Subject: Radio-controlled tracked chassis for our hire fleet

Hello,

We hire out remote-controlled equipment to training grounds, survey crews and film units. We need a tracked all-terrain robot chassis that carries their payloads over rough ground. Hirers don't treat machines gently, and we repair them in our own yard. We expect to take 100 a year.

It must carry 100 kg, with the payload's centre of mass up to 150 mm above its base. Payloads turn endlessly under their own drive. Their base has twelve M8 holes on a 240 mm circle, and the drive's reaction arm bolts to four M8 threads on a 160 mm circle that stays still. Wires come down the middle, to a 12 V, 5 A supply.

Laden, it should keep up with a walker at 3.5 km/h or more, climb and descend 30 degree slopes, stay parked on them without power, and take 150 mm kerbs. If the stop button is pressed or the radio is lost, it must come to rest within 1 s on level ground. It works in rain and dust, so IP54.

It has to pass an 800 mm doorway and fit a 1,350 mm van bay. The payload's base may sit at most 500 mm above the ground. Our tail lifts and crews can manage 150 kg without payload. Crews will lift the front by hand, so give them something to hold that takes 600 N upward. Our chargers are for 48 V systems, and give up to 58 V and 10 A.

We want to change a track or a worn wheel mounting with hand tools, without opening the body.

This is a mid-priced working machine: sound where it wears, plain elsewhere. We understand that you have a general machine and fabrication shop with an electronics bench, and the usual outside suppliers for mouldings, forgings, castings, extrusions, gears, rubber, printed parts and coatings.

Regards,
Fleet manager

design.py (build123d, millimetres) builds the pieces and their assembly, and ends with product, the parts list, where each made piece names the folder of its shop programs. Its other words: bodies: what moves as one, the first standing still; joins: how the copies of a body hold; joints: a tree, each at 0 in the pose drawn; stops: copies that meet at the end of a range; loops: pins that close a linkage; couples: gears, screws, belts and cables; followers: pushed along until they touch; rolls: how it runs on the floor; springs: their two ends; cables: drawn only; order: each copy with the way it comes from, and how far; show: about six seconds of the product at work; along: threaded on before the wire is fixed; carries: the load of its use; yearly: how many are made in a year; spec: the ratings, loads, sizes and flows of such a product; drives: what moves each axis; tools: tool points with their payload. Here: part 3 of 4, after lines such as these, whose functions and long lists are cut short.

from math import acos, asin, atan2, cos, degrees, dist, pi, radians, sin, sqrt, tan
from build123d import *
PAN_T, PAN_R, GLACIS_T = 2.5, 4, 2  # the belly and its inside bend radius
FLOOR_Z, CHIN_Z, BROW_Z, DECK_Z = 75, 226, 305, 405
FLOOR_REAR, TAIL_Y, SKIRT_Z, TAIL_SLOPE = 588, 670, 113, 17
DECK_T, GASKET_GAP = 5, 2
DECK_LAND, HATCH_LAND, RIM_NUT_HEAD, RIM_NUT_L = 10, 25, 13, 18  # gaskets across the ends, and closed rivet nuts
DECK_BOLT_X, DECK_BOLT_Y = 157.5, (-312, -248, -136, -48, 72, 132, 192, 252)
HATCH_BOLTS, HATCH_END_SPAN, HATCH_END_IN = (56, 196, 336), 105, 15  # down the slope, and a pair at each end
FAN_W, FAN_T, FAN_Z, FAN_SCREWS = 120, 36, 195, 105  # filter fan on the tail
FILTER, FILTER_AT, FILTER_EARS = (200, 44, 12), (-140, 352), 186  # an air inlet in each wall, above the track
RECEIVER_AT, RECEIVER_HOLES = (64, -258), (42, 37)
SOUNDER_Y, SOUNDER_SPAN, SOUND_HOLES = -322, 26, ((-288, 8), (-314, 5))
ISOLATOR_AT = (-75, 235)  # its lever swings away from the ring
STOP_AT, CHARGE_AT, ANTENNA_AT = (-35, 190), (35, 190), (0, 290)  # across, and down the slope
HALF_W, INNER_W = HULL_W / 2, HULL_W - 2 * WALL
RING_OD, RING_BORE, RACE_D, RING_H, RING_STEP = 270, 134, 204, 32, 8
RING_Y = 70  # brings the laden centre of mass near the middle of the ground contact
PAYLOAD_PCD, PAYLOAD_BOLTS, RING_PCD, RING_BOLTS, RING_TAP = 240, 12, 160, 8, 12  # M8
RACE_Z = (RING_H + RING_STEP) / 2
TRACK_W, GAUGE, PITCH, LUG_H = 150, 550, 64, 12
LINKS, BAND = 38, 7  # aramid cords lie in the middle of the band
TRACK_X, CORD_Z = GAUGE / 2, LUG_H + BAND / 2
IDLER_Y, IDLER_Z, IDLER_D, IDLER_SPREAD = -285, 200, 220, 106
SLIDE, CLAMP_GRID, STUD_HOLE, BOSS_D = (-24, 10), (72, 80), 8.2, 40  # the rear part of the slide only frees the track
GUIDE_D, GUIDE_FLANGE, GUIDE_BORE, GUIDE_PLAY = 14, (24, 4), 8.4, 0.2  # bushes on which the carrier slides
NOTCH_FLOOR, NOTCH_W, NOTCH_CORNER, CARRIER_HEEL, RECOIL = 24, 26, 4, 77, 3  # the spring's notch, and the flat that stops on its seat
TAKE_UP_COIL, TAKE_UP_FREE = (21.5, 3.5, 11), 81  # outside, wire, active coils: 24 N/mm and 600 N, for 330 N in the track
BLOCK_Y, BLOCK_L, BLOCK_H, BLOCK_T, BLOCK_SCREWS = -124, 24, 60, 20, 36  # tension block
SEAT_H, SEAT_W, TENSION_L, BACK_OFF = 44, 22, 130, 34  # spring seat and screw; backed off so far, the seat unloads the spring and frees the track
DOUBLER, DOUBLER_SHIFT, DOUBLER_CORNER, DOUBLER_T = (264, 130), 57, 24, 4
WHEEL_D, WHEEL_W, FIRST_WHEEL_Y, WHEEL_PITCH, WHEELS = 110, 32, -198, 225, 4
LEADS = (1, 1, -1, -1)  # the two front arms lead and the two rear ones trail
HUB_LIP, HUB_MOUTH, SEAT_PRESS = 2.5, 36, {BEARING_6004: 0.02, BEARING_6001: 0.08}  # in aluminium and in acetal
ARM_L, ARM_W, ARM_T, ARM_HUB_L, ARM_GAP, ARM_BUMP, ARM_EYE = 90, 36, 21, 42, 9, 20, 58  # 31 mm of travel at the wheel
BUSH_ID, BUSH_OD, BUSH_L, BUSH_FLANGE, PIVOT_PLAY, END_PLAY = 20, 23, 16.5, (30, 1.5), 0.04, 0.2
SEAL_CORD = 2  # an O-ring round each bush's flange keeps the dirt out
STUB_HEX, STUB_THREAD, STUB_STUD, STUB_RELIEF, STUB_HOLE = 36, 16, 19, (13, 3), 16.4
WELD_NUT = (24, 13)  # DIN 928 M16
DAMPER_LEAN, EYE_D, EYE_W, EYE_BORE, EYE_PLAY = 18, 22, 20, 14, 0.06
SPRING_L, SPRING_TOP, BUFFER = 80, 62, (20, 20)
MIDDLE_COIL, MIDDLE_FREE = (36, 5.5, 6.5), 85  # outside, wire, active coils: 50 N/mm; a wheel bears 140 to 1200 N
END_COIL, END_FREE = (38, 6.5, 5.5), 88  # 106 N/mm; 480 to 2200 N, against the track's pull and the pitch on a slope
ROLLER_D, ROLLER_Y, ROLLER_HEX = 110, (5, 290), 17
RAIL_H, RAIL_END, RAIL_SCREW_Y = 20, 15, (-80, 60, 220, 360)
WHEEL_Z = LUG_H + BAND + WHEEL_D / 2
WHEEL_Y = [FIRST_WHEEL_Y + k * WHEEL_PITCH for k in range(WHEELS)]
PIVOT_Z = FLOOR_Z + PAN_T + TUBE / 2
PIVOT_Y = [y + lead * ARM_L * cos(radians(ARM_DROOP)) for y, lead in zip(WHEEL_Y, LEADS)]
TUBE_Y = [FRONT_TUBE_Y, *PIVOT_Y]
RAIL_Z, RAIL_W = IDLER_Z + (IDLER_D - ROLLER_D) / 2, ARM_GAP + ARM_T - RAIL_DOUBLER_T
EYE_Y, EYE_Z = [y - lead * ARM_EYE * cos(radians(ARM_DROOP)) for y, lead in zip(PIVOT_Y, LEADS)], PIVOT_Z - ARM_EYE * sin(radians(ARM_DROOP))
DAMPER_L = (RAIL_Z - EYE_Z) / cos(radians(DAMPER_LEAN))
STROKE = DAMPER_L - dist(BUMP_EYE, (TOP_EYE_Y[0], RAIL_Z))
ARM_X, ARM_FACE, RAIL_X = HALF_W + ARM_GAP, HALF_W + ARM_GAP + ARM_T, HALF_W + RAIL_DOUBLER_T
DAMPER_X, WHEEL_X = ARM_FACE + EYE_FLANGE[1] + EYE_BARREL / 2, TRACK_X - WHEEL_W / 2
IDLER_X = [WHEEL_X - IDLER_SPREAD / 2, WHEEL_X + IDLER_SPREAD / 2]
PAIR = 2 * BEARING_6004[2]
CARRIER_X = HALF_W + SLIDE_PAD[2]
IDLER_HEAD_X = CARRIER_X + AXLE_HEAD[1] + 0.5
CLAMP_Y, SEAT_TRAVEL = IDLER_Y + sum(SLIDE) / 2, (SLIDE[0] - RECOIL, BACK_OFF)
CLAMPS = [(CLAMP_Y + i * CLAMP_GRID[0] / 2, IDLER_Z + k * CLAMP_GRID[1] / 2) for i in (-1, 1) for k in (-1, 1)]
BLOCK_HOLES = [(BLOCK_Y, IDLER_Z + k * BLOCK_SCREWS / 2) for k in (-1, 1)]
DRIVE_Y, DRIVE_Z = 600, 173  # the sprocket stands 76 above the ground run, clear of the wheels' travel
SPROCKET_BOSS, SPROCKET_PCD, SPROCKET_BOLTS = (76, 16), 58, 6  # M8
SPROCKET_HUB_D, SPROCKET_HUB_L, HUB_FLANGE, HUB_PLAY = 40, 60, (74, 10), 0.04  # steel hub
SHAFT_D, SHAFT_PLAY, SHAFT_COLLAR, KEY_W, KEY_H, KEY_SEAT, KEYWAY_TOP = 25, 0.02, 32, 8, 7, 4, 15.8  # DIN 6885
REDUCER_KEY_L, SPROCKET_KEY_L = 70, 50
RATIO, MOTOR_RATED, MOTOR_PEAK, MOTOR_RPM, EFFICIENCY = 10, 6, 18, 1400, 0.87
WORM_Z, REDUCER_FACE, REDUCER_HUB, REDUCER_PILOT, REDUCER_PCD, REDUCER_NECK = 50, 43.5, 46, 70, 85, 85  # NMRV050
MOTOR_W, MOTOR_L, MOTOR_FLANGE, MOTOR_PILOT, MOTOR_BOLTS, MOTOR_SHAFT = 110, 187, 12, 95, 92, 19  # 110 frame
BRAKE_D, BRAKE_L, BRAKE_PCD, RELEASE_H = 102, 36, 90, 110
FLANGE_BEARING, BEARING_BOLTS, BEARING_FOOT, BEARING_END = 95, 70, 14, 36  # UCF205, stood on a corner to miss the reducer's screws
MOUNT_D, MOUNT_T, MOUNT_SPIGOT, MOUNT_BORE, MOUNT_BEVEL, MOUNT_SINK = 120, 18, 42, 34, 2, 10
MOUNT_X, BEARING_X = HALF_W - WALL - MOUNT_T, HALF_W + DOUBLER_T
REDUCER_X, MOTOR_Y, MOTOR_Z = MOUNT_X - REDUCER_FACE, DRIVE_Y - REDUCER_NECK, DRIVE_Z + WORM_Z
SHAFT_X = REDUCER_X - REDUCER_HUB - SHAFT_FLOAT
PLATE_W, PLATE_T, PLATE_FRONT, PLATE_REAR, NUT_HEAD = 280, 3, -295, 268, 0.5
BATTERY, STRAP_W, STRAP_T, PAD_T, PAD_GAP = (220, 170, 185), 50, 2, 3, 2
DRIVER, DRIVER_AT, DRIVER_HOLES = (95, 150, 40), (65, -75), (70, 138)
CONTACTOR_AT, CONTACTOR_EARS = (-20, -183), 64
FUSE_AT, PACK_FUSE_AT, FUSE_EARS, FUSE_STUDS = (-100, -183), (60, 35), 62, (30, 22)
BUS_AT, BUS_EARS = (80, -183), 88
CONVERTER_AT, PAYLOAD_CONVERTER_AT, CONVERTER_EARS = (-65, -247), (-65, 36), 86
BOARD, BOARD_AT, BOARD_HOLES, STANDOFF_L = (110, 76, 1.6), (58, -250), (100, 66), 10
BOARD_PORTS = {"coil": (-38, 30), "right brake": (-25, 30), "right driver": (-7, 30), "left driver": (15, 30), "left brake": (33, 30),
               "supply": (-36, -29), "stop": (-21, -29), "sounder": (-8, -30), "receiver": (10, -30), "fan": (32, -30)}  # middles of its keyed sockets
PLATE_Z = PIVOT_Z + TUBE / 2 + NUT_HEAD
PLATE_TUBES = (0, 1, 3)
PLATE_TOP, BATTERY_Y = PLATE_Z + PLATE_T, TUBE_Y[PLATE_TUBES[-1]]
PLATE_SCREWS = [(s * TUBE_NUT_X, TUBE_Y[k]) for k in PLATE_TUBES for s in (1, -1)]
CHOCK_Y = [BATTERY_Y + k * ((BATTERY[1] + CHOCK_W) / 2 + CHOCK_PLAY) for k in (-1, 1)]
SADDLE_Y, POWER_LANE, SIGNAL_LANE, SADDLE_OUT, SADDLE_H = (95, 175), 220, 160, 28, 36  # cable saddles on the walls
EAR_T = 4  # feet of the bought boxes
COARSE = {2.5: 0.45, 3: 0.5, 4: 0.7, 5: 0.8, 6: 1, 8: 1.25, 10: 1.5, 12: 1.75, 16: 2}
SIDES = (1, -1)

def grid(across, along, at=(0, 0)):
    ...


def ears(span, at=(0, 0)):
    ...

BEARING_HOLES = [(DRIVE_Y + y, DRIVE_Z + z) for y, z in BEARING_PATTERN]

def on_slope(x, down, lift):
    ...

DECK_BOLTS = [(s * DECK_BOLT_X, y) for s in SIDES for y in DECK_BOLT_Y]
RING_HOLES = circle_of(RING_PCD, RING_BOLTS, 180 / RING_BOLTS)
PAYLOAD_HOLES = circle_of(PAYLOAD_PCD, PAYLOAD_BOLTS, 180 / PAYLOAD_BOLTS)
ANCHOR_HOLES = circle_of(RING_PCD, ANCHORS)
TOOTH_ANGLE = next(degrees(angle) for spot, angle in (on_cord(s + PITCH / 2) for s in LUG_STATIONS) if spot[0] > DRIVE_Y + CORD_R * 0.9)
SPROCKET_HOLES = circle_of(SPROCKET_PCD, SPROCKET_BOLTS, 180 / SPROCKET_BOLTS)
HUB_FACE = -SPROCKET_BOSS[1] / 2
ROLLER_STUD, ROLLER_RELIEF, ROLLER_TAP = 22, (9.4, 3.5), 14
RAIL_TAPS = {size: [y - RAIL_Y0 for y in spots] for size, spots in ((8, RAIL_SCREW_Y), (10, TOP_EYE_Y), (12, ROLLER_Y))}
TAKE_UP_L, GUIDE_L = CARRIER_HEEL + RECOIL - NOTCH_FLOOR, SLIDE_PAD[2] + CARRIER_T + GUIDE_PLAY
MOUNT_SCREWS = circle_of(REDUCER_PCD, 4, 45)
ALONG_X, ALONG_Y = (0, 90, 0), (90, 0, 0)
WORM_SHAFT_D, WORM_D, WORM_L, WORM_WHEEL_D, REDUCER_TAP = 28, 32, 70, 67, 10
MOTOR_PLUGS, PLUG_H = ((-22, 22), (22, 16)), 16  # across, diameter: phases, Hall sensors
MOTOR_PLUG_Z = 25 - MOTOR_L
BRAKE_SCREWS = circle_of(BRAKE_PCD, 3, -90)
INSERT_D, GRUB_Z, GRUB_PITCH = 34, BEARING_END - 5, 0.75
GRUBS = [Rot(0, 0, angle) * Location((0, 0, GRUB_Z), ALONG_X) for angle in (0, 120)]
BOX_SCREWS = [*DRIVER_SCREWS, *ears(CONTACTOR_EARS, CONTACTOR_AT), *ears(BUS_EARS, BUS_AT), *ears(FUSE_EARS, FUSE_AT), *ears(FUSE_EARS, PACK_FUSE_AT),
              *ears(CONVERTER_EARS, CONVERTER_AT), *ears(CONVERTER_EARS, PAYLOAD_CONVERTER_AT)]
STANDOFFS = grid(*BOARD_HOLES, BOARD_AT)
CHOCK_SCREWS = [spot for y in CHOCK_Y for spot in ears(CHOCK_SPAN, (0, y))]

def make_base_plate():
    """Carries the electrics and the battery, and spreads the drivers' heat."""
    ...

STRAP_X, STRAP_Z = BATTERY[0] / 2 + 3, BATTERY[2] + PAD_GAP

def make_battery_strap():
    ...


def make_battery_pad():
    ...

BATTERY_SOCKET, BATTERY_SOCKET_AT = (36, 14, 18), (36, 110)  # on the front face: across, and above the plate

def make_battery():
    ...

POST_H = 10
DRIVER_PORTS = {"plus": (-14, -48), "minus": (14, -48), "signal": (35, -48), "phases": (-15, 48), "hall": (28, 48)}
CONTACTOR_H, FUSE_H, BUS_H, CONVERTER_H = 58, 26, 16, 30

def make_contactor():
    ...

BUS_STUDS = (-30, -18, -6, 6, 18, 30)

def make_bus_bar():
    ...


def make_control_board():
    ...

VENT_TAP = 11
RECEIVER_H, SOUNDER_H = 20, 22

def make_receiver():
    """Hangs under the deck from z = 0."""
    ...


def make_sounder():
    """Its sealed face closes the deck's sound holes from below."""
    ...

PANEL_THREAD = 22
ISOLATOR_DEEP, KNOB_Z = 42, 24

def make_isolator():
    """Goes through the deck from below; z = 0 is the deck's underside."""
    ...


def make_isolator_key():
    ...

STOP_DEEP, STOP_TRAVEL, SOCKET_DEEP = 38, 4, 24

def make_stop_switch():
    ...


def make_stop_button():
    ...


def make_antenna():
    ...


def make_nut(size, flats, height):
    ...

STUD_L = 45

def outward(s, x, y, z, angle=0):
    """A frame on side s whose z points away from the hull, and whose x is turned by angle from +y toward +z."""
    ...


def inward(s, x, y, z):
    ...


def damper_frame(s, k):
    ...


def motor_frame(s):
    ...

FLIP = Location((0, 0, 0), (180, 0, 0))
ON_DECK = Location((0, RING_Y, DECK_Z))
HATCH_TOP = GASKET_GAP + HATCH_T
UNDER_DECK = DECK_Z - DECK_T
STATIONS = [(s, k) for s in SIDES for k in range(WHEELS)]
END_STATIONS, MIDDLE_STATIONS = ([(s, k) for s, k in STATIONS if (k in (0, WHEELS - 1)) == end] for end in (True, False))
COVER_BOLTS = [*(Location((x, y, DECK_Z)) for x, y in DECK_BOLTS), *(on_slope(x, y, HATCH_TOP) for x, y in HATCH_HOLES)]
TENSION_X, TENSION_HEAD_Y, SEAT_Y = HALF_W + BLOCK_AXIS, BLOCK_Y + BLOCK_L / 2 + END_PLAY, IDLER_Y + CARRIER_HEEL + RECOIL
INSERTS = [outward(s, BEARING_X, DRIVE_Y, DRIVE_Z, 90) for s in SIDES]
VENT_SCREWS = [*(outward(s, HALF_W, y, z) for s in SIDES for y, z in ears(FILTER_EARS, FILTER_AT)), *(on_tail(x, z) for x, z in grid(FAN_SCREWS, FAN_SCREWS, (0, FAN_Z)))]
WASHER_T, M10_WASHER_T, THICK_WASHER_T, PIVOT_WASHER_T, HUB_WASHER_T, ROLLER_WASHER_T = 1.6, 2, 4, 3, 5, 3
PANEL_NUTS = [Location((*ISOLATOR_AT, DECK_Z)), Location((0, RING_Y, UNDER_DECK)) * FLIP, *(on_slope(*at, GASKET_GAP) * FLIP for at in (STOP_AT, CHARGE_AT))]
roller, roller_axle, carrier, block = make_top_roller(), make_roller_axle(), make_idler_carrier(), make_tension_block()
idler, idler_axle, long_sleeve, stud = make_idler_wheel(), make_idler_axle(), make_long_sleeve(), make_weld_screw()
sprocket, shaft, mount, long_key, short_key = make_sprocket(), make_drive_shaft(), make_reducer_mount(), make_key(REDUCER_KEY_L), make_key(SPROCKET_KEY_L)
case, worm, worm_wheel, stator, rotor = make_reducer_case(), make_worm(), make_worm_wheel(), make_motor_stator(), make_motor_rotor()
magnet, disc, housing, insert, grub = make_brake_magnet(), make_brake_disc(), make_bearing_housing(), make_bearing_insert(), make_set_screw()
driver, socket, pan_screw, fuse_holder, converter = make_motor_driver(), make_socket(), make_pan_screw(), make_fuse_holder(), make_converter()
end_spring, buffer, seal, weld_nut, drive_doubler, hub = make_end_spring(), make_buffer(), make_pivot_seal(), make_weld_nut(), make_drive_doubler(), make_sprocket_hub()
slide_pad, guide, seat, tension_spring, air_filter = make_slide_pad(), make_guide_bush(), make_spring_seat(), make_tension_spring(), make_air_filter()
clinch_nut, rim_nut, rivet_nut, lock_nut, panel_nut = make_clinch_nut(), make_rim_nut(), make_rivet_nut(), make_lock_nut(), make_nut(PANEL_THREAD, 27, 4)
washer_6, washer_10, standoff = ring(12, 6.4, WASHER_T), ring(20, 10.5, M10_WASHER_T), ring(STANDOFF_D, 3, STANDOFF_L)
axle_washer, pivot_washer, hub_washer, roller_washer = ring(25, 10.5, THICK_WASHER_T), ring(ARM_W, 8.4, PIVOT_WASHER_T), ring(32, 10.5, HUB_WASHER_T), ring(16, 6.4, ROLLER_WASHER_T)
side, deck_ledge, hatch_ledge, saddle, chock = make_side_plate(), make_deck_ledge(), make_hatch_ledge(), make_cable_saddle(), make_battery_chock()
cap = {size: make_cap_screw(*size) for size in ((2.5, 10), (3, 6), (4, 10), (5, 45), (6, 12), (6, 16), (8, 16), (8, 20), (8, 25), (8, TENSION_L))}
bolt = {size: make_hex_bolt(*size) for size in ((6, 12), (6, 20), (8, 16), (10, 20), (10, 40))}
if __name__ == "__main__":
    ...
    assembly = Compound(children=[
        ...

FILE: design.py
        *[outward(s, HALF_W, CLAMP_Y, IDLER_Z) * slide_pad for s in SIDES],  # Slide pad
        *[outward(s, CARRIER_X, IDLER_Y, IDLER_Z) * carrier for s in SIDES],  # Idler carrier
        *[outward(s, IDLER_HEAD_X, IDLER_Y, IDLER_Z) * idler_axle for s in SIDES],  # Idler axle
        *[outward(s, IDLER_X[0] + HUB_LIP + PAIR, IDLER_Y, IDLER_Z) * long_sleeve for s in SIDES],  # Long sleeve
        *[outward(s, x + WHEEL_W / 2, IDLER_Y, IDLER_Z) * idler for s in SIDES for x in IDLER_X],  # Idler wheel
        *[inward(s, HALF_W + GUIDE_L + GUIDE_FLANGE[1], y, z) * guide for s in SIDES for y, z in CLAMPS],  # Guide bush
        *[outward(s, HALF_W + GUIDE_L + GUIDE_FLANGE[1], y, z) * lock_nut for s in SIDES for y, z in CLAMPS],  # Clamp nut
        *[Location((s * TENSION_X, SEAT_Y, IDLER_Z), ALONG_Y) * tension_spring for s in SIDES],  # Tension spring
        *[outward(s, CARRIER_X, SEAT_Y + BLOCK_L / 2, IDLER_Z) * seat for s in SIDES],  # Spring seat
        *[outward(s, HALF_W, BLOCK_Y, IDLER_Z) * block for s in SIDES],  # Tension block
        *[inward(s, INNER_W / 2 - DOUBLER_T, y, z) * cap[8, 25] for s in SIDES for y, z in BLOCK_HOLES],  # Block screw
        *[Location((s * TENSION_X, TENSION_HEAD_Y, IDLER_Z), (-90, 0, 0)) * cap[8, TENSION_L] for s in SIDES],  # Tension screw
        *[Location((s * TENSION_X, BLOCK_Y - BLOCK_L / 2, IDLER_Z), ALONG_Y) * lock_nut for s in SIDES],  # Thrust nut

        *[outward(s, TRACK_X, DRIVE_Y, DRIVE_Z, TOOTH_ANGLE) * sprocket for s in SIDES],  # Sprocket
        *[outward(s, TRACK_X, DRIVE_Y, DRIVE_Z, TOOTH_ANGLE) * hub for s in SIDES],  # Sprocket hub
        *[outward(s, TRACK_X, DRIVE_Y, DRIVE_Z, TOOTH_ANGLE) * Location((x, y, -HUB_FACE)) * cap[8, 25] for s in SIDES for x, y in SPROCKET_HOLES],  # Sprocket screw
        *[outward(s, SHAFT_X, DRIVE_Y, DRIVE_Z, TOOTH_ANGLE) * shaft for s in SIDES],  # Drive shaft
        *[outward(s, REDUCER_X, DRIVE_Y, DRIVE_Z, TOOTH_ANGLE) * long_key for s in SIDES],  # Reducer key
        *[outward(s, TRACK_X, DRIVE_Y, DRIVE_Z, TOOTH_ANGLE) * short_key for s in SIDES],  # Sprocket key
        *[outward(s, TRACK_X + SPROCKET_HUB_L / 2, DRIVE_Y, DRIVE_Z) * hub_washer for s in SIDES],  # Hub washer
        *[outward(s, TRACK_X + SPROCKET_HUB_L / 2 + HUB_WASHER_T, DRIVE_Y, DRIVE_Z) * bolt[10, 20] for s in SIDES],  # Hub bolt
        *[inward(s, SHAFT_X, DRIVE_Y, DRIVE_Z) * hub_washer for s in SIDES],  # Shaft washer
        *[inward(s, SHAFT_X - HUB_WASHER_T, DRIVE_Y, DRIVE_Z) * bolt[10, 20] for s in SIDES],  # Shaft bolt
        *[outward(s, BEARING_X, DRIVE_Y, DRIVE_Z, 45) * housing for s in SIDES],  # Bearing housing
        *[place * insert for place in INSERTS],  # Bearing insert
        *[place * hole * Location((0, 0, (SHAFT_D - SHAFT_PLAY) / 2 + 6)) * grub for place in INSERTS for hole in GRUBS],  # Set screw
        *[outward(s, BEARING_X + BEARING_FOOT, y, z) * washer_10 for s in SIDES for y, z in BEARING_HOLES],  # Bearing washer
        *[outward(s, BEARING_X + BEARING_FOOT + M10_WASHER_T, y, z) * bolt[10, 40] for s in SIDES for y, z in BEARING_HOLES],  # Bearing bolt
        *[outward(s, MOUNT_X, DRIVE_Y, DRIVE_Z) * mount for s in SIDES],  # Reducer mount
        *[outward(s, MOUNT_X + MOUNT_T - MOUNT_SINK, DRIVE_Y + y, DRIVE_Z + z) * cap[8, 16] for s in SIDES for y, z in MOUNT_SCREWS],  # Mount screw
        *[Location((s * REDUCER_X, DRIVE_Y, DRIVE_Z)) * case for s in SIDES],  # Reducer case
        *[outward(s, REDUCER_X, DRIVE_Y, DRIVE_Z, TOOTH_ANGLE) * worm_wheel for s in SIDES],  # Worm wheel
        *[motor_frame(s) * worm for s in SIDES],  # Worm
        *[motor_frame(s) * stator for s in SIDES],  # Motor stator
        *[motor_frame(s) * rotor for s in SIDES],  # Motor rotor
        *[motor_frame(s) * Location((x, y, -MOTOR_FLANGE)) * FLIP * cap[8, 25] for s in SIDES for x, y in grid(MOTOR_BOLTS, MOTOR_BOLTS)],  # Motor screw
        *[motor_frame(s) * Location((0, 0, -MOTOR_L)) * magnet for s in SIDES],  # Brake magnet
        *[motor_frame(s) * Location((0, 0, -MOTOR_L)) * disc for s in SIDES],  # Brake disc
        *[motor_frame(s) * Location((x, y, -MOTOR_L - BRAKE_L)) * FLIP * cap[5, 45] for s in SIDES for x, y in BRAKE_SCREWS],  # Brake screw

        Location((0, 0, PLATE_Z)) * make_base_plate(),  # Base plate-1
        *[Location((x, y, PLATE_TOP + STRAP_T * (y == BATTERY_Y))) * cap[6, 16] for x, y in PLATE_SCREWS],  # Plate screw
        *[Location((x, y, PLATE_Z)) * FLIP * clinch_nut for x, y in BOX_SCREWS],  # Box nut
        *[Location((x, y, PLATE_TOP + EAR_T)) * cap[4, 10] for x, y in BOX_SCREWS],  # Box screw
        *[Location((s * DRIVER_AT[0], DRIVER_AT[1], PLATE_TOP)) * driver for s in SIDES],  # Motor driver
        Location((*CONTACTOR_AT, PLATE_TOP)) * make_contactor(),  # Contactor-1
        Location((*FUSE_AT, PLATE_TOP)) * fuse_holder,  # Fuse holder-1
        Location((*PACK_FUSE_AT, PLATE_TOP)) * fuse_holder,  # Pack fuse holder-1
        Location((*BUS_AT, PLATE_TOP)) * make_bus_bar(),  # Bus bar-1
        Location((*CONVERTER_AT, PLATE_TOP)) * converter,  # Converter-1
        Location((*PAYLOAD_CONVERTER_AT, PLATE_TOP)) * converter,  # Payload converter-1
        *[Location((x, y, PLATE_Z)) * standoff for x, y in STANDOFFS],  # Standoff
        Location((*BOARD_AT, PLATE_Z + STANDOFF_L)) * make_control_board(),  # Control board-1
        *[Location((x, y, PLATE_Z + STANDOFF_L + BOARD[2])) * cap[3, 6] for x, y in STANDOFFS],  # Board screw
        *[Location((0, y, PLATE_TOP)) * chock for y in CHOCK_Y],  # Battery chock
        *[Location((x, y, PLATE_Z)) * FLIP * cap[4, 10] for x, y in CHOCK_SCREWS],  # Chock screw
        Location((0, BATTERY_Y, PLATE_TOP)) * make_battery(),  # Battery-1
        Location((0, BATTERY_Y, PLATE_TOP + STRAP_Z - PAD_T)) * make_battery_pad(),  # Battery pad-1
        Location((0, BATTERY_Y, PLATE_TOP)) * make_battery_strap(),  # Battery strap-1
        *[inward(s, INNER_W / 2, y, z) * saddle for s in SIDES for y in SADDLE_Y for z in (POWER_LANE, SIGNAL_LANE)],  # Cable saddle
        Location((*RECEIVER_AT, UNDER_DECK)) * make_receiver(),  # Receiver-1
        *[Location((x, y, DECK_Z)) * pan_screw for x, y in grid(*RECEIVER_HOLES, RECEIVER_AT)],  # Receiver screw
        Location((0, SOUNDER_Y, UNDER_DECK)) * make_sounder(),  # Sounder-1
        *[Location((x, y, DECK_Z)) * cap[2.5, 10] for x, y in ears(SOUNDER_SPAN, (0, SOUNDER_Y))],  # Sounder screw
        Location((*ISOLATOR_AT, UNDER_DECK)) * make_isolator(),  # Isolator-1
        Location((*ISOLATOR_AT, UNDER_DECK)) * make_isolator_key(),  # Isolator key-1
        ON_DECK * socket,  # Payload socket-1
        on_slope(*CHARGE_AT, HATCH_TOP) * socket,  # Charge socket-1
        on_slope(*STOP_AT, HATCH_TOP) * make_stop_switch(),  # Stop switch-1
        on_slope(*STOP_AT, HATCH_TOP) * make_stop_button(),  # Stop button-1
        *[place * panel_nut for place in PANEL_NUTS],  # Panel nut
        on_slope(*ANTENNA_AT, HATCH_TOP) * make_antenna(),  # Antenna-1
        on_slope(*ANTENNA_AT, GASKET_GAP) * FLIP * make_nut(6, 8, 2),  # Antenna nut-1
    ])


# ================================================================ product
GOLD, BLACK, ZINC = "#d4b866 paint", "black paint", "zinc steel"
STEEL, ALLOY, SHEET_ALLOY, CAST_ALLOY = "mild steel S235", "aluminium 6061-T6", "aluminium 5052-H32", "aluminium A356"
HANDS = ("left", "right")
X, Y, Z = (1, 0, 0), (0, 1, 0), (0, 0, 1)
SLOPE_UP = (0, sin(radians(TAIL_SLOPE)), cos(radians(TAIL_SLOPE)))


def times(factor, way):
    return [factor * v for v in way]


def copies(name, count, group=0):
    """The names of one group of so many copies."""
    return [f"{name}-{group * count + k + 1}" for k in range(count)]


def each(index, *names):
    return [f"{name}-{index + 1}" for name in names]


def made(material, finish, **more):
    return {"material": material, "finish": finish, **more}


def bought(name, finish=ZINC, grams=None, **more):
    return {"bought": name, "finish": finish, **({"grams": grams} if grams else {}), **more}

def thread(size, start, end, male=False, pitch=None):
    return {"male": male, "d": size, "pitch": pitch or COARSE[size], "from": list(start), "to": list(end)}


def panel_thread(z0, z1, male=True):
    return [thread(PANEL_THREAD, (0, 0, z0), (0, 0, z1), male, 1)]


def coil_text(coil, free, fitted):
    outside, wire, coils = coil
    return f"spring {81500 * wire ** 4 / (8 * (outside - wire) ** 3 * coils):.0f} N/mm, {free} free and {fitted} fitted"


MOTOR = "brushless motor 48 V 880 W, 1400 rpm, 6 N m, 8 poles, 3 Hall sensors, 110 frame"
REDUCER = f"worm reducer NMRV050 {RATIO}:1, hollow output 25 H7, input 19"
BRAKE = "spring-applied brake 12 V 18 W, 8 N m, with hand release"
DAMPER, END_DAMPER = (f"coil-over damper {DAMPER_L:.0f} x {STROKE:.0f} with bump rubber, bushed eyes {EYE_BORE} x {EYE_W}, {coil_text(coil, free, SPRING_L)}"
                      for coil, free in ((MIDDLE_COIL, MIDDLE_FREE), (END_COIL, END_FREE)))
SLEWING_RING = f"four-point slewing ring {RING_OD} x {RING_BORE} x {RING_H + RING_STEP}, without teeth, sealed, hardened races"
WHEEL_BEARING, ROLLER_BEARING = "ball bearing 6004-2RS, sealed", "ball bearing 6001-2RS, sealed"
WALL_BEARING, ISOLATOR, STOP = "flange bearing UCF205, sealed", "battery isolator 48 V 100 A, IP66", "emergency stop button 22 mm, latching, 1 NC, 5 A, IP65"
BUSH = bought(f"flanged plain bush {BUSH_ID} x {BUSH_OD} x {BUSH_L}, PTFE on bronze", "bronze", material="phosphor bronze")
END_WASHER = bought("shaft end washer 10.5 x 32 x 5")

MADE = {
    **{name: made(STEEL, GOLD) for name in ("Deck ledge", "Hatch ledge", "Glacis", "Nose plate", "Ridge", "Cross tube")},
    **{name: made("structural steel S355", GOLD) for name in ("Side plate", "Floor pan", "Doubler", "Drive doubler")},
    "Pivot stub": made("stainless steel 420", "stainless steel", threads=[thread(STUB_THREAD, (0, 0, -STUB_STUD), (0, 0, -STUB_RELIEF[1]), True)]),
    "Deck": made(SHEET_ALLOY, GOLD), "Hatch": made(SHEET_ALLOY, GOLD),
    **{name: made("foam", "black rubber") for name in ("Deck gasket", "Hatch gasket", "Battery pad")},
    **{name: made(SHEET_ALLOY, "aluminium") for name in ("Backing ring", "Base plate", "Battery strap")},
    "Handle": made("stainless steel 304", "chrome"), "Handle foot": made("stainless steel 304", "chrome"),
    "Top roller": made("acetal (POM)", "black plastic"), "Slide pad": made("acetal (POM)", "black plastic"), "Guide bush": made("phosphor bronze", "bronze"),
    **{name: made(CAST_ALLOY, BLACK) for name in ("Road wheel", "Idler wheel", "Sprocket")},
    **{name: made(ALLOY, "black anodised aluminium") for name in ("Tension block", "Idler carrier")},
    "Spring seat": made(ALLOY, "black anodised aluminium", threads=[thread(8, (-BLOCK_L / 2, 0, SEAT_W / 2), (BLOCK_L / 2, 0, SEAT_W / 2))]),
    **{name: made(ALLOY, "aluminium") for name in ("Swing arm", "Road sleeve", "Long sleeve", "Reducer mount", "Battery chock")},
    "Side rail": made(ALLOY, "black anodised aluminium", threads=[thread(12, (x, 0, 0), (x, 0, RAIL_W)) for x in RAIL_TAPS[12]]),
    "Roller axle": made("free-cutting steel 11SMnPb30", ZINC, threads=[thread(12, (0, 0, -ROLLER_STUD), (0, 0, -ROLLER_RELIEF[1]), True)]),
    **{name: made("steel C45", ZINC) for name in ("Road axle", "Drive shaft", "Sprocket hub")},
    **{name: made("alloy steel 42CrMo4", ZINC) for name in ("Idler axle", "Eye sleeve")},
    "Control board": made("FR4", "green plastic"), "Rail doubler": made("structural steel S355", GOLD),
}
BOUGHT = {
    "Track": bought(f"endless rubber track {TRACK_W} x {PITCH} x {LINKS}, with aramid cords and two rows of drive lugs", "black rubber", 5700, material="rubber NR"),
    "Inner ring": bought(SLEWING_RING, "polished steel", 4300, material="alloy steel 42CrMo4", threads=[
        *(thread(8, (x, y, 0), (x, y, RING_TAP)) for x, y in RING_HOLES), *(thread(8, (x, y, RING_H), (x, y, RING_H - RING_TAP)) for x, y in ANCHOR_HOLES)]),
    "Outer ring": bought(SLEWING_RING, "polished steel", 5600, material="alloy steel 42CrMo4", threads=[
        thread(8, (x, y, RING_H + RING_STEP), (x, y, RING_H + RING_STEP - RING_TAP)) for x, y in PAYLOAD_HOLES]),
    "Grease nipple": bought(SLEWING_RING, ZINC, 3),
    **{name: bought(SLEWING_RING, "black rubber", 15, material="rubber NBR") for name in ("Upper seal", "Lower seal")},
    "Clamp stud": bought(f"weld screw M8 x {STUD_L}, stainless A2", "stainless steel", material="stainless steel 304", threads=[thread(8, (0, 0, -2), (0, 0, -STUD_L), True)]),
    "Pivot nut": bought(f"square weld nut DIN 928 M{STUB_THREAD}", "steel", material="cold-heading steel C10C", threads=[thread(STUB_THREAD, (0, 0, 0), (0, 0, WELD_NUT[1]))]),
    "Rim nut": bought(f"closed-end rivet nut M6, sealed spacer head {RIM_NUT_HEAD} x {GASKET_GAP}", threads=[thread(6, (0, 0, GASKET_GAP), (0, 0, 1 - RIM_NUT_L))]),
    "Box nut": bought("CLINCH M4"), "Standoff": bought(f"STANDOFF M3x{STANDOFF_L}"),
    "Rivet nut": bought("blind rivet nut M6, thin head", threads=[thread(6, (0, 0, NUT_HEAD), (0, 0, -12))]),
    "Cover washer": bought("ISO7089 M6", GOLD), "Cover bolt": bought("ISO4017 M6x20", GOLD),
    "Handle screw": bought("ISO4762 M6x12"), "Plate screw": bought("ISO4762 M6x16"), "Board screw": bought("ISO4762 M3x6"),
    "Box screw": bought("ISO4762 M4x10"), "Chock screw": bought("ISO4762 M4x10"), "Mount screw": bought("ISO4762 M8x16"),
    **{name: bought("ISO4762 M8x20") for name in ("Ring screw", "Rail screw")},
    **{name: bought("ISO4762 M8x25") for name in ("Motor screw", "Sprocket screw", "Block screw")}, "Brake screw": bought("ISO4762 M5x45"),
    "Tension screw": bought(f"socket cap screw M8 x {TENSION_L}, fully threaded, 8.8, with locking patch",  # a ball-ended key reaches it between two dampers
                            threads=[thread(8, (0, 0, -2), (0, 0, -TENSION_L), True)]),
    "Tension spring": bought(f"compression {coil_text(TAKE_UP_COIL, TAKE_UP_FREE, TAKE_UP_L)}, wire {TAKE_UP_COIL[1]}, ground ends", material="spring steel"),
    "Receiver screw": bought("ISO7045 M4x12", "blackened steel"), "Sounder screw": bought("ISO4762 M2.5x10", "blackened steel"), "Vent screw": bought("ISO7045 M4x12"),
    "Pivot bolt": bought("ISO4017 M8x16"), "Eye bolt": bought("ISO4017 M10x40"), "Roller bolt": bought("ISO4017 M6x12"),
    **{name: bought("ISO4017 M10x20") for name in ("Axle bolt", "Hub bolt", "Shaft bolt")}, "Bearing bolt": bought("ISO4017 M10x40"),
    "Set screw": bought("cup-point set screw M6 x 0.75 x 6, as it comes with the UCF205", "blackened steel", threads=[thread(6, (0, 0, 0), (0, 0, -6), True, GRUB_PITCH)]),
    "Thrust nut": bought("ISO7040 M8"), "Clamp nut": bought("ISO7040 M8", "blackened steel"),
    "Eye washer": bought("ISO7089 M10"), "Bearing washer": bought("ISO7089 M10"),
    "Pivot washer": bought(f"shaft end washer 8.4 x {ARM_W} x {PIVOT_WASHER_T}, stainless A2", "stainless steel", material="stainless steel 304"),
    "Pivot seal": bought(f"ORING {BUSH_FLANGE[0]}x{SEAL_CORD}", "black rubber", material="rubber NBR"), "Hub washer": END_WASHER, "Shaft washer": END_WASHER,
    "Axle washer": bought("washer DIN 7349 10.5 x 25"), "Roller washer": bought("shaft end washer 6.4 x 16 x 3"),
    "Inner bush": BUSH, "Outer bush": BUSH,
    "Wheel bearing inner": bought(WHEEL_BEARING, "steel", 22), "Wheel bearing outer": bought(WHEEL_BEARING, "steel", 47),
    "Roller bearing inner": bought(ROLLER_BEARING, "steel", 7), "Roller bearing outer": bought(ROLLER_BEARING, "steel", 15),
    "Wheel circlip": bought("circlip DIN 472 42 x 1.75", "blackened steel", material="spring steel", flexible=True),
    "Roller circlip": bought("circlip DIN 472 28 x 1.2", "blackened steel", material="spring steel", flexible=True),
    "Reducer key": bought(f"parallel key DIN 6885 A 8 x 7 x {REDUCER_KEY_L}", "steel"), "Sprocket key": bought(f"parallel key DIN 6885 A 8 x 7 x {SPROCKET_KEY_L}", "steel"),
    "Damper body": bought(DAMPER, BLACK, 110), "Damper rod": bought(DAMPER, "chrome", 80), "Spring": bought(DAMPER, BLACK, 135, material="spring steel"),
    "End damper body": bought(END_DAMPER, BLACK, 110), "End damper rod": bought(END_DAMPER, "chrome", 80), "End spring": bought(END_DAMPER, BLACK, 170, material="spring steel"),
    "Buffer": bought(DAMPER, "black rubber", 6, material="rubber NR"), "End buffer": bought(END_DAMPER, "black rubber", 6, material="rubber NR"),
    "Bearing housing": bought(WALL_BEARING, "dark grey paint", 680, material="cast iron"),
    "Bearing insert": bought(WALL_BEARING, "steel", 120, threads=[
        thread(6, *((hole * Location((0, 0, d / 2))).position for d in (SHAFT_D, INSERT_D)), pitch=GRUB_PITCH) for hole in GRUBS]),
    "Reducer case": bought(REDUCER, "#3b6ea5 paint", 2100, material="aluminium A380", threads=[
        *(thread(8, (s * REDUCER_FACE, y, z), (s * (REDUCER_FACE - REDUCER_TAP), y, z)) for s in SIDES for y, z in MOUNT_SCREWS),
        *(thread(8, (x, -REDUCER_NECK, z), (x, 14 - REDUCER_NECK, z)) for x, z in grid(MOTOR_BOLTS, MOTOR_BOLTS, (0, WORM_Z)))]),
    "Worm wheel": bought(REDUCER, "bronze", 950), "Worm": bought(REDUCER, "steel", 450),
    "Motor stator": bought(MOTOR, BLACK, 7000, threads=[thread(5, (x, y, -MOTOR_L), (x, y, 12 - MOTOR_L)) for x, y in BRAKE_SCREWS]),
    "Motor rotor": bought(MOTOR, "steel", 2600),
    "Brake magnet": bought(BRAKE, ZINC, 1100), "Brake disc": bought(BRAKE, "dark grey plastic", 60),
    "Battery": bought("LiFePO4 battery pack 48 V 20 Ah, 80 A peak, with protection board and thermistor", "#2f5fa8 plastic", 8500),
    "Motor driver": bought("brushless motor driver 48 V, 30 A rated, 60 A peak, Hall input, regenerative braking", "black anodised aluminium", 550),
    "Contactor": bought("DC contactor 48 V 100 A, coil 12 V 4 W, with precharge resistor", "black plastic", 280),
    "Pack fuse holder": bought("two-way fuse holder with a common input and fuses 80 A and 15 A, 58 V", "#c0281e plastic", 80),
    "Fuse holder": bought("two-way fuse holder with fuses 5 A and 3 A, 58 V", "#c0281e plastic", 80),
    "Bus bar": bought("bus bar 6 x M5, 100 A, on an insulating foot", "black plastic", 80),
    "Converter": bought("DC-DC converter 48 V to 12 V 10 A, short-circuit proof", "aluminium", 240),
    "Payload converter": bought("DC-DC converter 48 V to 12 V 5 A, current limited and short-circuit proof", "aluminium", 220),
    "Fan": bought(f"filter fan {FAN_W} x {FAN_W}, 12 V 6 W, 90 m3/h free, IP54, brass inserts", "black plastic", 260, material="PBT-GF30",
                  threads=[thread(4, (x, y, 0), (x, y, VENT_TAP)) for x, y in grid(FAN_SCREWS, FAN_SCREWS)]),
    "Air filter": bought(f"louvred air inlet {FILTER[0]} x {FILTER[1]} with filter mat and gasket, IP54, brass inserts", "black plastic", 60, material="ABS",
                         threads=[thread(4, (x, y, 0), (x, y, VENT_TAP)) for x, y in ears(FILTER_EARS)]),
    "Receiver": bought("radio receiver 2.4 GHz, 6 channels, 5 V, with fail-safe, brass inserts", "black plastic", 40, material="ABS",
                       threads=[thread(4, (x, y, 0), (x, y, -9)) for x, y in grid(*RECEIVER_HOLES)]),
    "Sounder": bought("sealed sounder 12 V 0.3 W, IP65", "black plastic", 25, material="ABS", threads=[thread(2.5, (x, y, 0), (x, y, -7)) for x, y in ears(SOUNDER_SPAN)]),
    "Isolator": bought(ISOLATOR, "black plastic", 140, threads=panel_thread(0, 18)), "Isolator key": bought(ISOLATOR, "black plastic", 15),
    "Stop switch": bought(STOP, "#e0c020 plastic", 35, threads=panel_thread(0, -14)), "Stop button": bought(STOP, "#c0281e plastic", 15),
    "Payload socket": bought("keyed round socket 22 mm with cap, 2 poles, 12 V 5 A, IP67", "black plastic", 25, threads=panel_thread(0, -14)),
    "Charge socket": bought("keyed round socket 22 mm with cap, 2 poles, 58 V 10 A, IP67", "black plastic", 25, threads=panel_thread(0, -14)),
    "Panel nut": bought("panel nut M22 x 1", "black plastic", 3, threads=panel_thread(0, 4, False)),
    "Antenna": bought("stub antenna 2.4 GHz on a sealed bulkhead", "black rubber", 12, threads=[thread(6, (0, 0, 0), (0, 0, -12), True, 0.75)]),
    "Cable saddle": bought("self-adhesive cable saddle 25 x 36", "white plastic", material="PA6"),
    "Antenna nut": bought("panel nut M6 x 0.75", "brass", threads=[thread(6, (0, 0, 0), (0, 0, 2), False, 0.75)]),
}

bodies, joints, joins, stops, loops, couples, followers, springs, drives = {"hull": []}, [], [], [], [], [], [], [], []


def joint(name, kind, on, members, at, axis, **more):
    """A joint, and the body of the same name that it moves."""
    bodies[name] = members
    joints.append({"name": name, "type": kind, "on": on, "moves": name, "at": list(at), "axis": list(axis), **more})


def put(names, way, travel):
    return {"put": [names] if isinstance(names, str) else names, "from": list(way), "travel": travel}


def from_inside(names, way, travel):
    """Lowered into the hull, then set against a wall."""
    return {"put": names, "path": [times(travel, way), times(300, Z)]}


def group(name, first, *steps):
    return {"group": name, "steps": [{"put": [first] if isinstance(first, str) else first}, *steps]}


def wheel_unit(wheel, kind, hub, out):
    """A wheel with its two sealed bearings and circlip: what turns, what stays on the axle, and how it goes together."""
    inner, outer, clip = copies(f"{kind} bearing inner", 2, hub), copies(f"{kind} bearing outer", 2, hub), f"{kind} circlip-{hub + 1}"
    joins.extend([*([race, wheel, "press"] for race in outer), [clip, wheel, "snap"]])
    return [wheel, *outer, clip], inner, group(f"{wheel} unit", wheel, *(put([a, b], out, 40) for a, b in zip(inner, outer)), put(clip, out, 20))


# The hull is MIG welded in a jig, watertight, and painted with its threads masked; the rivet nuts are set after that.
# The welds fill the grooves at the nose's creases and close the tabs, and are dressed flush. Cut edges that stay open to the hand are broken by EDGE.
TUBES, STRIPS = copies("Cross tube", len(TUBE_Y)), ["Floor pan-1", "Nose plate-1", "Glacis-1", "Ridge-1"]
WALLS, LEDGES = copies("Side plate", 2), [*copies("Deck ledge", 2), *copies("Hatch ledge", 2)]
joins += [[part, wall, "weld"] for wall in WALLS for part in STRIPS + TUBES]
joins += [["Nose plate-1", "Glacis-1", "weld"], ["Nose plate-1", "Floor pan-1", "weld"]]
joins += [[tube, "Floor pan-1", "weld"] for tube in TUBES]  # stitch welds
joins += [[part, wall, "weld"] for j, wall in enumerate(WALLS) for part in (*copies("Pivot nut", WHEELS, j), *each(j, "Doubler", "Drive doubler", "Rail doubler"))]
joins += [[strip, part, "weld"] for n, strip in enumerate(LEDGES) for part in (WALLS[n % 2], "Ridge-1", ("Glacis-1", "Floor pan-1")[n // 2])]
joins += [[stud, f"Doubler-{j + 1}", "weld"] for j in (0, 1) for stud in copies("Clamp stud", len(CLAMPS), j)]
joins += [[nut, TUBES[PLATE_TUBES[n // 2]], "crimp"] for n, nut in enumerate(copies("Rivet nut", len(PLATE_SCREWS)))]
joins += [[nut, "Base plate-1", "press"] for nut in (*copies("Box nut", len(BOX_SCREWS)), *copies("Standoff", len(STANDOFFS)))]
joins += [[saddle, wall, "glue"] for j, wall in enumerate(WALLS) for saddle in copies("Cable saddle", 4, j)]
joins += [["Deck gasket-1", "Deck ledge-1", "glue"], ["Hatch gasket-1", "Hatch ledge-1", "glue"], ["Battery pad-1", "Battery strap-1", "glue"]]
RIM_NUTS, COVER_WASHERS, COVER_BOLTS_ALL = (copies(name, len(COVER_BOLTS)) for name in ("Rim nut", "Cover washer", "Cover bolt"))
ON_THE_DECK = len(DECK_BOLTS)
NUT_SEATS = zip((*LEDGES, "Ridge-1", "Floor pan-1"), (len(DECK_BOLT_Y), len(DECK_BOLT_Y), len(HATCH_BOLTS), len(HATCH_BOLTS), 2, 2))
joins += [[nut, sheet, "crimp"] for nut, sheet in zip(RIM_NUTS, [sheet for sheet, count in NUT_SEATS for _ in range(count)])]

joins += [[part, "Deck-1", "glue"] for part in ("Inner ring-1", "Receiver-1", "Sounder-1")]
joins += [["Fan-1", "Floor pan-1", "glue"], *([screw, "Nose plate-1", "glue"] for screw in copies("Handle screw", 2))]
joins += [[part, wall, "glue"] for j, wall in enumerate(WALLS)
          for part in (*each(j, "Reducer mount", "Air filter"), *copies("Rail screw", len(RAIL_SCREW_Y), j))]
joins += [[screw, f"Doubler-{j + 1}", "glue"] for j in (0, 1) for screw in copies("Block screw", 2, j)]
joins += [[*each(j, "Bearing housing", "Drive doubler"), "glue"] for j in (0, 1)]


def locked(*pairs):
    """Every screw of the running gear gets medium thread locker, and comes out with its tool."""
    joins.extend([*pair, "glue"] for pair in pairs)


def wall_steps(j):
    """What is welded to a wall before the hull is closed."""
    out, back = times(SIDES[j], X), times(-SIDES[j], X)
    return [put([f"Doubler-{j + 1}", *copies("Pivot nut", WHEELS, j)], back, 40), put(copies("Clamp stud", len(CLAMPS), j), back, 60), put(each(j, "Drive doubler", "Rail doubler"), out, 20)]


order = [
    {"put": [WALLS[1]]}, *wall_steps(1), *(put(strip, X, 60) for strip in STRIPS), put(TUBES, X, 60),
    group("left wall", WALLS[0], *wall_steps(0)), put("@left wall", X, 60), put(LEDGES[:2], Z, 30), put(LEDGES[2:], SLOPE_UP, 30),
    put([*copies("Rivet nut", len(PLATE_SCREWS)), *RIM_NUTS[:ON_THE_DECK]], Z, 30), put(RIM_NUTS[ON_THE_DECK:], SLOPE_UP, 30),
    group("handle", "Handle-1", put(copies("Handle foot", 2), Y, 20)), put("@handle", times(-1, Y), 30), from_inside(copies("Handle screw", 2), Y, 140)]

for j, (s, hand) in enumerate(zip(SIDES, HANDS)):
    out, back = times(s, X), times(-s, X)
    track, drive, sprocket, shaft = f"Track-{j + 1}", f"{hand} drive", f"Sprocket-{j + 1}", f"Drive shaft-{j + 1}"
    order += [put(each(j, "Side rail", "Tension block"), out, 30), from_inside([*copies("Rail screw", len(RAIL_SCREW_Y), j), *copies("Block screw", 2, j)], back, 60)]

    # Motor, brake, worm reducer, keyed shaft, steel hub and sprocket.
    sprocket_screws, grubs = copies("Sprocket screw", SPROCKET_BOLTS, j), copies("Set screw", len(GRUBS), j)
    joint(drive, "hinge", "hull", [*each(j, "Sprocket", "Sprocket hub", "Drive shaft", "Reducer key", "Sprocket key", "Hub washer", "Hub bolt", "Shaft washer", "Shaft bolt",
                                         "Bearing insert", "Worm wheel"), *sprocket_screws, *grubs], (s * TRACK_X, DRIVE_Y, DRIVE_Z), X)
    joint(f"{hand} rotor", "hinge", "hull", each(j, "Motor rotor", "Worm", "Brake disc"), (s * REDUCER_X, MOTOR_Y, MOTOR_Z), Y)
    couples.append({"follows": f"{hand} rotor", "drive": drive, "ratio": RATIO, "between": each(j, "Worm", "Worm wheel"), "unit": True})
    drives.append({"joint": drive, "by": each(j, "Motor stator", "Motor rotor"), "rated": round(MOTOR_RATED * RATIO * EFFICIENCY),
                   "peak": round(MOTOR_PEAK * RATIO * EFFICIENCY), "speed": MOTOR_RPM * 6 / RATIO, "brake": True})
    locked(each(j, "Hub bolt", "Drive shaft"), each(j, "Shaft bolt", "Drive shaft"),
           *((grub, f"Bearing insert-{j + 1}") for grub in grubs), *((screw, f"Sprocket hub-{j + 1}") for screw in sprocket_screws),
           *((screw, f"Reducer mount-{j + 1}") for screw in copies("Bearing bolt", 4, j)), *((screw, f"Reducer case-{j + 1}") for screw in copies("Mount screw", 4, j)))
    keyway = (0, cos(radians(TOOTH_ANGLE)), sin(radians(TOOTH_ANGLE)))
    order += [
        group(f"{hand} gear motor", each(j, "Reducer case", "Worm wheel", "Worm"), put(f"Reducer mount-{j + 1}", out, 20), put(copies("Mount screw", 4, j), out, 40),
              put(each(j, "Motor stator", "Motor rotor"), times(-1, Y), 60), put(copies("Motor screw", 4, j), times(-1, Y), 40),
              put(each(j, "Brake magnet", "Brake disc"), times(-1, Y), 30), put(copies("Brake screw", 3, j), times(-1, Y), 50)),
        {"put": [f"@{hand} gear motor"], "path": [times(32, back), times(10, Z), times(-430, Y), times(300, Z)]},
        group(f"{hand} shaft", shaft, put(each(j, "Bearing housing", "Bearing insert"), back, 160),
              *(put(grub, Plane(INSERTS[j] * hole).z_dir, 20) for grub, hole in zip(grubs, GRUBS)), put(each(j, "Reducer key", "Sprocket key"), keyway, 20)),
        put(f"@{hand} shaft", out, 160), put(copies("Bearing washer", 4, j), out, 20), put(copies("Bearing bolt", 4, j), out, 50)]

    # Twin idler on its sliding carrier. The screw sets the spring's seat 3 behind the carrier's heel, and the spring takes up the slack that the wheels' travel leaves.
    # Backed off, the seat runs on after the carrier has stopped on its guides, until the spring is all but free.
    tension, take_up, end = f"{hand} tension", f"{hand} take-up", len(STATIONS) + j
    idlers = [wheel_unit(wheel, "Wheel", len(STATIONS) + 2 * j + n, out) for n, wheel in enumerate(copies("Idler wheel", 2, j))]
    guides, seat_face = copies("Guide bush", len(CLAMPS), j), [s * TENSION_X, SEAT_Y, IDLER_Z]
    joint(tension, "slide", "hull", each(j, "Spring seat", "Tension spring"), seat_face, Y, range=list(SEAT_TRAVEL), holds_by=each(j, "Tension screw", "Spring seat"))
    joint(take_up, "slide", tension, [*each(j, "Idler carrier", "Idler axle", "Long sleeve"), *each(end, "Axle washer", "Axle bolt"), *idlers[0][1], *idlers[1][1]],
          (s * TENSION_X, IDLER_Y, IDLER_Z), Y, range=[SLIDE[0], RECOIL], holds_by="load")
    joint(f"{tension} screw", "hinge", "hull", each(j, "Tension screw", "Thrust nut"), (s * TENSION_X, BLOCK_Y, IDLER_Z), Y, range=[360 * mm / COARSE[8] for mm in (-SEAT_TRAVEL[1], -SEAT_TRAVEL[0])])
    couples.append({"follows": tension, "drive": f"{tension} screw", "ratio": -COARSE[8] / 360, "between": each(j, "Spring seat", "Tension screw")})
    stops += [{"joint": slide, "at": mm, "between": [f"Idler carrier-{j + 1}", other]}
              for slide, mm, other in ((tension, SEAT_TRAVEL[0], f"Spring seat-{j + 1}"), (take_up, SLIDE[0], guides[0]), (take_up, RECOIL, f"Spring seat-{j + 1}"))]
    followers.append({"joint": take_up, "between": [f"Idler carrier-{j + 1}", guides[0]], "pushed": True})
    springs.append({"copy": f"Tension spring-{j + 1}", "from": [tension, seat_face], "to": [take_up, [s * TENSION_X, SEAT_Y - TAKE_UP_L, IDLER_Z]]})
    joins += [[*each(j, "Idler axle", "Idler carrier"), "press"], [*each(j, "Thrust nut", "Tension screw"), "glue"]]  # high-strength retainer
    locked((f"Axle bolt-{end + 1}", f"Idler axle-{j + 1}"))
    for place, x, (turning, races, steps) in zip(("inner", "outer"), IDLER_X, idlers):
        joint(f"{hand} {place} idler", "hinge", take_up, turning, (s * (x + WHEEL_W / 2), IDLER_Y, IDLER_Z), X)
        couples.append({"follows": f"{hand} {place} idler", "drive": drive, "between": [turning[0], sprocket], "belt": track})
    order += [
        put(f"Slide pad-{j + 1}", out, 50), group(f"{hand} carrier", f"Idler carrier-{j + 1}", put(f"Idler axle-{j + 1}", back, 180)), put(f"@{hand} carrier", out, 40),
        put(guides, out, 50), put(copies("Clamp nut", len(CLAMPS), j), out, 20), put(f"Tension spring-{j + 1}", out, 40), put(f"Spring seat-{j + 1}", out, 40),
        put(f"Thrust nut-{j + 1}", Z, 40), put(f"Tension screw-{j + 1}", Y, TENSION_L + 10),
        idlers[0][2], put(f"@{idlers[0][0][0]} unit", out, 160)]
    closing = [
        group(f"{hand} sprocket", f"Sprocket hub-{j + 1}", put(sprocket, out, 80), put(sprocket_screws, out, 60)),
        put(f"@{hand} sprocket", out, 80), put(f"Hub washer-{j + 1}", out, 20), put(f"Hub bolt-{j + 1}", out, 40), put(f"Long sleeve-{j + 1}", out, 130),
        {"put": [track], "in_place": "wound"},  # the endless track is levered on from the side with the carrier drawn back
        idlers[1][2], put(f"@{idlers[1][0][0]} unit", out, 40), put(f"Axle washer-{end + 1}", out, 20), put(f"Axle bolt-{end + 1}", out, 30)]

    # Four sprung arms, each with its road wheel and damper.
    for k, lead in enumerate(LEADS):
        i = j * WHEELS + k
        arm, wheel, strut, stroke = (f"{hand} {part} {k + 1}" for part in ("arm", "wheel", "damper", "stroke"))
        turning, races, steps = wheel_unit(f"Road wheel-{i + 1}", "Wheel", i, out)
        if (s, k) in END_STATIONS:
            tube, rod, buffer, spring = each(END_STATIONS.index((s, k)), "End damper body", "End damper rod", "End buffer", "End spring")
        else:
            tube, rod, buffer, spring = each(MIDDLE_STATIONS.index((s, k)), "Damper body", "Damper rod", "Buffer", "Spring")
        top, up = damper_frame(s, k).position, Plane(damper_frame(s, k)).z_dir
        sleeves, washers, bolts, seals = (copies(part, 2, i) for part in ("Eye sleeve", "Eye washer", "Eye bolt", "Pivot seal"))
        joint(arm, "hinge", "hull", [*each(i, "Swing arm", "Inner bush", "Outer bush", "Road axle", "Road sleeve", "Axle washer", "Axle bolt"), *seals, sleeves[1], washers[1], bolts[1], *races],
              (s * ARM_X, PIVOT_Y[k], PIVOT_Z), times(-lead, X), range=[0, ARM_BUMP], holds_by="load")
        joint(wheel, "hinge", arm, turning, (s * TRACK_X, WHEEL_Y[k], WHEEL_Z), X)
        joint(strut, "hinge", "hull", [tube, spring], top, X)
        joint(stroke, "slide", strut, [rod, buffer], top, up, range=[0, STROKE])
        loops.append({"between": [stroke, arm], "at": [s * DAMPER_X, EYE_Y[k], EYE_Z], "axis": list(X)})
        stops += [{"joint": arm, "at": end, "between": [rod, tube]} for end in (0, ARM_BUMP)]
        springs.append({"copy": spring, "from": [strut, list(top - up * SPRING_TOP)], "to": [stroke, list(top - up * (SPRING_TOP + SPRING_L))]})
        joins += [[part, f"Swing arm-{i + 1}", "press"] for part in each(i, "Inner bush", "Outer bush", "Road axle")]
        locked(each(i, "Pivot stub", "Pivot nut"), each(i, "Pivot bolt", "Pivot stub"), each(i, "Axle bolt", "Road axle"), (bolts[0], f"Side rail-{j + 1}"), (bolts[1], f"Swing arm-{i + 1}"))
        order += [
            put(f"Pivot stub-{i + 1}", out, 40),
            group(arm, f"Swing arm-{i + 1}", put(f"Inner bush-{i + 1}", back, 20), put(f"Outer bush-{i + 1}", out, 20), put(seals[0], back, 10), put(seals[1], out, 10),
                  put(f"Road axle-{i + 1}", back, 110)),
            put(f"@{arm}", out, 60), put(f"Pivot washer-{i + 1}", out, 20), put(f"Pivot bolt-{i + 1}", out, 30),
            group(strut, [tube, rod, buffer, spring], put(sleeves, back, 30)), put(f"@{strut}", out, 120), put(washers, out, 20), put(bolts, out, 50),
            put(f"Road sleeve-{i + 1}", out, 100), steps, put(f"@Road wheel-{i + 1} unit", out, 50), put(f"Axle washer-{i + 1}", out, 20), put(f"Axle bolt-{i + 1}", out, 30)]

    # Top rollers.
    for k, y in enumerate(ROLLER_Y):
        i = j * len(ROLLER_Y) + k
        turning, races, steps = wheel_unit(f"Top roller-{i + 1}", "Roller", i, out)
        joint(f"{hand} roller {k + 1}", "hinge", "hull", turning, (s * TRACK_X, y, RAIL_Z), X)
        locked(each(i, "Roller bolt", "Roller axle"), (f"Roller axle-{i + 1}", f"Side rail-{j + 1}"))
        order += [put(f"Roller axle-{i + 1}", out, 40), steps, put(f"@Top roller-{i + 1} unit", out, 40), put(f"Roller washer-{i + 1}", out, 20), put(f"Roller bolt-{i + 1}", out, 30)]
    order += closing

joint("slew", "hinge", "hull", ["Outer ring-1", "Grease nipple-1", "Upper seal-1"], (0, RING_Y, DECK_Z + RACE_Z), Z, holds_by=["Upper seal-1", "Inner ring-1"])
joint("isolator", "hinge", "hull", ["Isolator key-1"], (*ISOLATOR_AT, DECK_Z), Z, range=[-90, 0], holds_by=["Isolator key-1", "Isolator-1"])
joint("stop button", "slide", "hull", ["Stop button-1"], on_slope(*STOP_AT, HATCH_TOP).position, times(-1, SLOPE_UP), range=[0, STOP_TRAVEL], holds_by=["Stop button-1", "Stop switch-1"])
BOXES = ["Motor driver-1", "Motor driver-2", "Contactor-1", "Pack fuse holder-1", "Fuse holder-1", "Bus bar-1", "Converter-1", "Payload converter-1"]
order += [
    from_inside(["Fan-1"], times(-1, Y), 32), put(copies("Vent screw", len(VENT_SCREWS))[4:], Y, 20),
    *(from_inside(each(j, name), times(-s, X), 40) for j, s in enumerate(SIDES) for name in ("Shaft washer", "Shaft bolt", "Air filter")),
    *(put(copies("Vent screw", 2, j), times(s, X), 20) for j, s in enumerate(SIDES)),
    *(from_inside(copies("Cable saddle", 4, j), times(-s, X), 50) for j, s in enumerate(SIDES)),
    group("electrics", "Base plate-1", put([*copies("Box nut", len(BOX_SCREWS))], times(-1, Z), 10), put(copies("Standoff", 4), times(-1, Z), 20), put(BOXES, Z, 30),
          put(copies("Box screw", len(BOX_SCREWS)), Z, 30), put("Control board-1", Z, 30), put(copies("Board screw", 4), Z, 20),
          put(copies("Battery chock", 2), Z, 20), put(copies("Chock screw", len(CHOCK_SCREWS)), times(-1, Z), 20)),
    {"put": ["@electrics"], "path": [times(100, Z), times(-20, Y), times(220, Z)]},
    put("Battery-1", Z, 300), group("strap", "Battery strap-1", put("Battery pad-1", times(-1, Z), 200)), put("@strap", Z, 300),
    put(copies("Plate screw", len(PLATE_SCREWS)), Z, 30),
    group("deck", "Deck-1", put(each(0, "Inner ring", "Outer ring", "Upper seal", "Lower seal", "Grease nipple"), Z, 30),
          put("Backing ring-1", times(-1, Z), 20), put(copies("Ring screw", RING_BOLTS), times(-1, Z), 30),
          put(["Receiver-1", "Sounder-1"], times(-1, Z), 20), put([*copies("Receiver screw", 4), *copies("Sounder screw", 2)], Z, 20),
          put("Payload socket-1", Z, 80), put("Panel nut-2", times(-1, Z), 40), put("Isolator-1", times(-1, Z), 40), put("Panel nut-1", Z, 30), put("Isolator key-1", Z, 50)),
    group("hatch", "Hatch-1", put(["Stop switch-1", "Stop button-1"], SLOPE_UP, 60), put(["Charge socket-1", "Antenna-1"], SLOPE_UP, 50),
          put(["Panel nut-3", "Panel nut-4", "Antenna nut-1"], times(-1, SLOPE_UP), 50)),
    put("Hatch gasket-1", SLOPE_UP, 30), put("@hatch", SLOPE_UP, 60), put(COVER_WASHERS[ON_THE_DECK:], SLOPE_UP, 20), put(COVER_BOLTS_ALL[ON_THE_DECK:], SLOPE_UP, 30),
    put("Deck gasket-1", Z, 30), put("@deck", Z, 80), put(COVER_WASHERS[:ON_THE_DECK], Z, 20), put(COVER_BOLTS_ALL[:ON_THE_DECK], Z, 30)]


def cable(d, colour, *corners):
    """A lead along straight runs between corners, which are rounded to four diameters or more."""
    points = [Vector(corner) for corner in corners]
    ways = [(b - a).normalized() for a, b in zip(points, points[1:])]
    through = [(points[0], ways[0])]
    for corner, before, after in zip(points[1:], ways, ways[1:]):
        cut = d * max(1, 4 * tan(radians(before.get_angle(after)) / 2))
        through += [(corner - before * cut, before), (corner + after * cut, after)]
    return {"d": d, "finish": f"{colour} rubber", "through": [["hull", list(p), list(way)] for p, way in (*through, (points[-1], ways[-1]))]}


def rise(at, z):
    """A terminal, and the corner straight above or below it."""
    return [at, (at[0], at[1], z)]


def drop(at, z):
    return rise(at, z)[::-1]


def post(box, height, x=0, y=0):
    return (box[0] + x, box[1] + y, PLATE_TOP + height + POST_H)


def driver_port(s, name):
    return post((s * DRIVER_AT[0], DRIVER_AT[1]), DRIVER[2], *DRIVER_PORTS[name])


def board_port(name):
    return (BOARD_AT[0] + BOARD_PORTS[name][0], BOARD_AT[1] + BOARD_PORTS[name][1], PLATE_Z + STANDOFF_L + BOARD[2])


def battery_port(x):
    return (BATTERY_SOCKET_AT[0] + x, BATTERY_Y - BATTERY[1] / 2 - BATTERY_SOCKET[1], PLATE_TOP + BATTERY_SOCKET_AT[1])


def motor_port(s, socket):
    return tuple((motor_frame(s) * Location((MOTOR_PLUGS[socket][0], MOTOR_W / 2 + PLUG_H, MOTOR_PLUG_Z))).position)


def lane(s, off_wall, z):
    """The straight run through both saddles at one height on one side."""
    return [(s * (INNER_W / 2 - off_wall), y, z) for y in (SADDLE_Y[0] - 45, SADDLE_Y[1] + 45)]


def under_hatch(at, deep, x=0):
    return [tuple(on_slope(at[0] + x, at[1], HATCH_TOP - deep - more).position) for more in (28, 0)]


def over_battery(s):
    """From a pole of the isolator down into the power lane of its side."""
    pole, (front, rear) = (ISOLATOR_AT[0] + s * 13, ISOLATOR_AT[1], UNDER_DECK - ISOLATOR_DEEP - POST_H), lane(s, 19, POWER_LANE + 9)
    return [*rise(pole, 318), (rear[0], pole[1], 318), (rear[0], pole[1], rear[2]), (front[0], 24, front[2])]


CONTROL_FUSE_OUT, CONTROL_FUSE_IN, PAYLOAD_FUSE_OUT, PAYLOAD_FUSE_IN = (post(FUSE_AT, FUSE_H, x, y) for x, y in grid(*FUSE_STUDS))
PACK_FUSE_IN, MAIN_FUSE_OUT, _, CHARGE_FUSE_OUT = (post(PACK_FUSE_AT, FUSE_H, x, y) for x, y in grid(*FUSE_STUDS))
MAIN_IN, MAIN_OUT = (post(CONTACTOR_AT, CONTACTOR_H, x, 6) for x in (-13, 13))
BUS = [post(BUS_AT, BUS_H, x) for x in BUS_STUDS]

RECEIVER_Z, BRAKE_Y, FAN_Y = UNDER_DECK - RECEIVER_H, MOTOR_Y - MOTOR_L - BRAKE_L, TAIL_Y - PAN_T - FAN_T
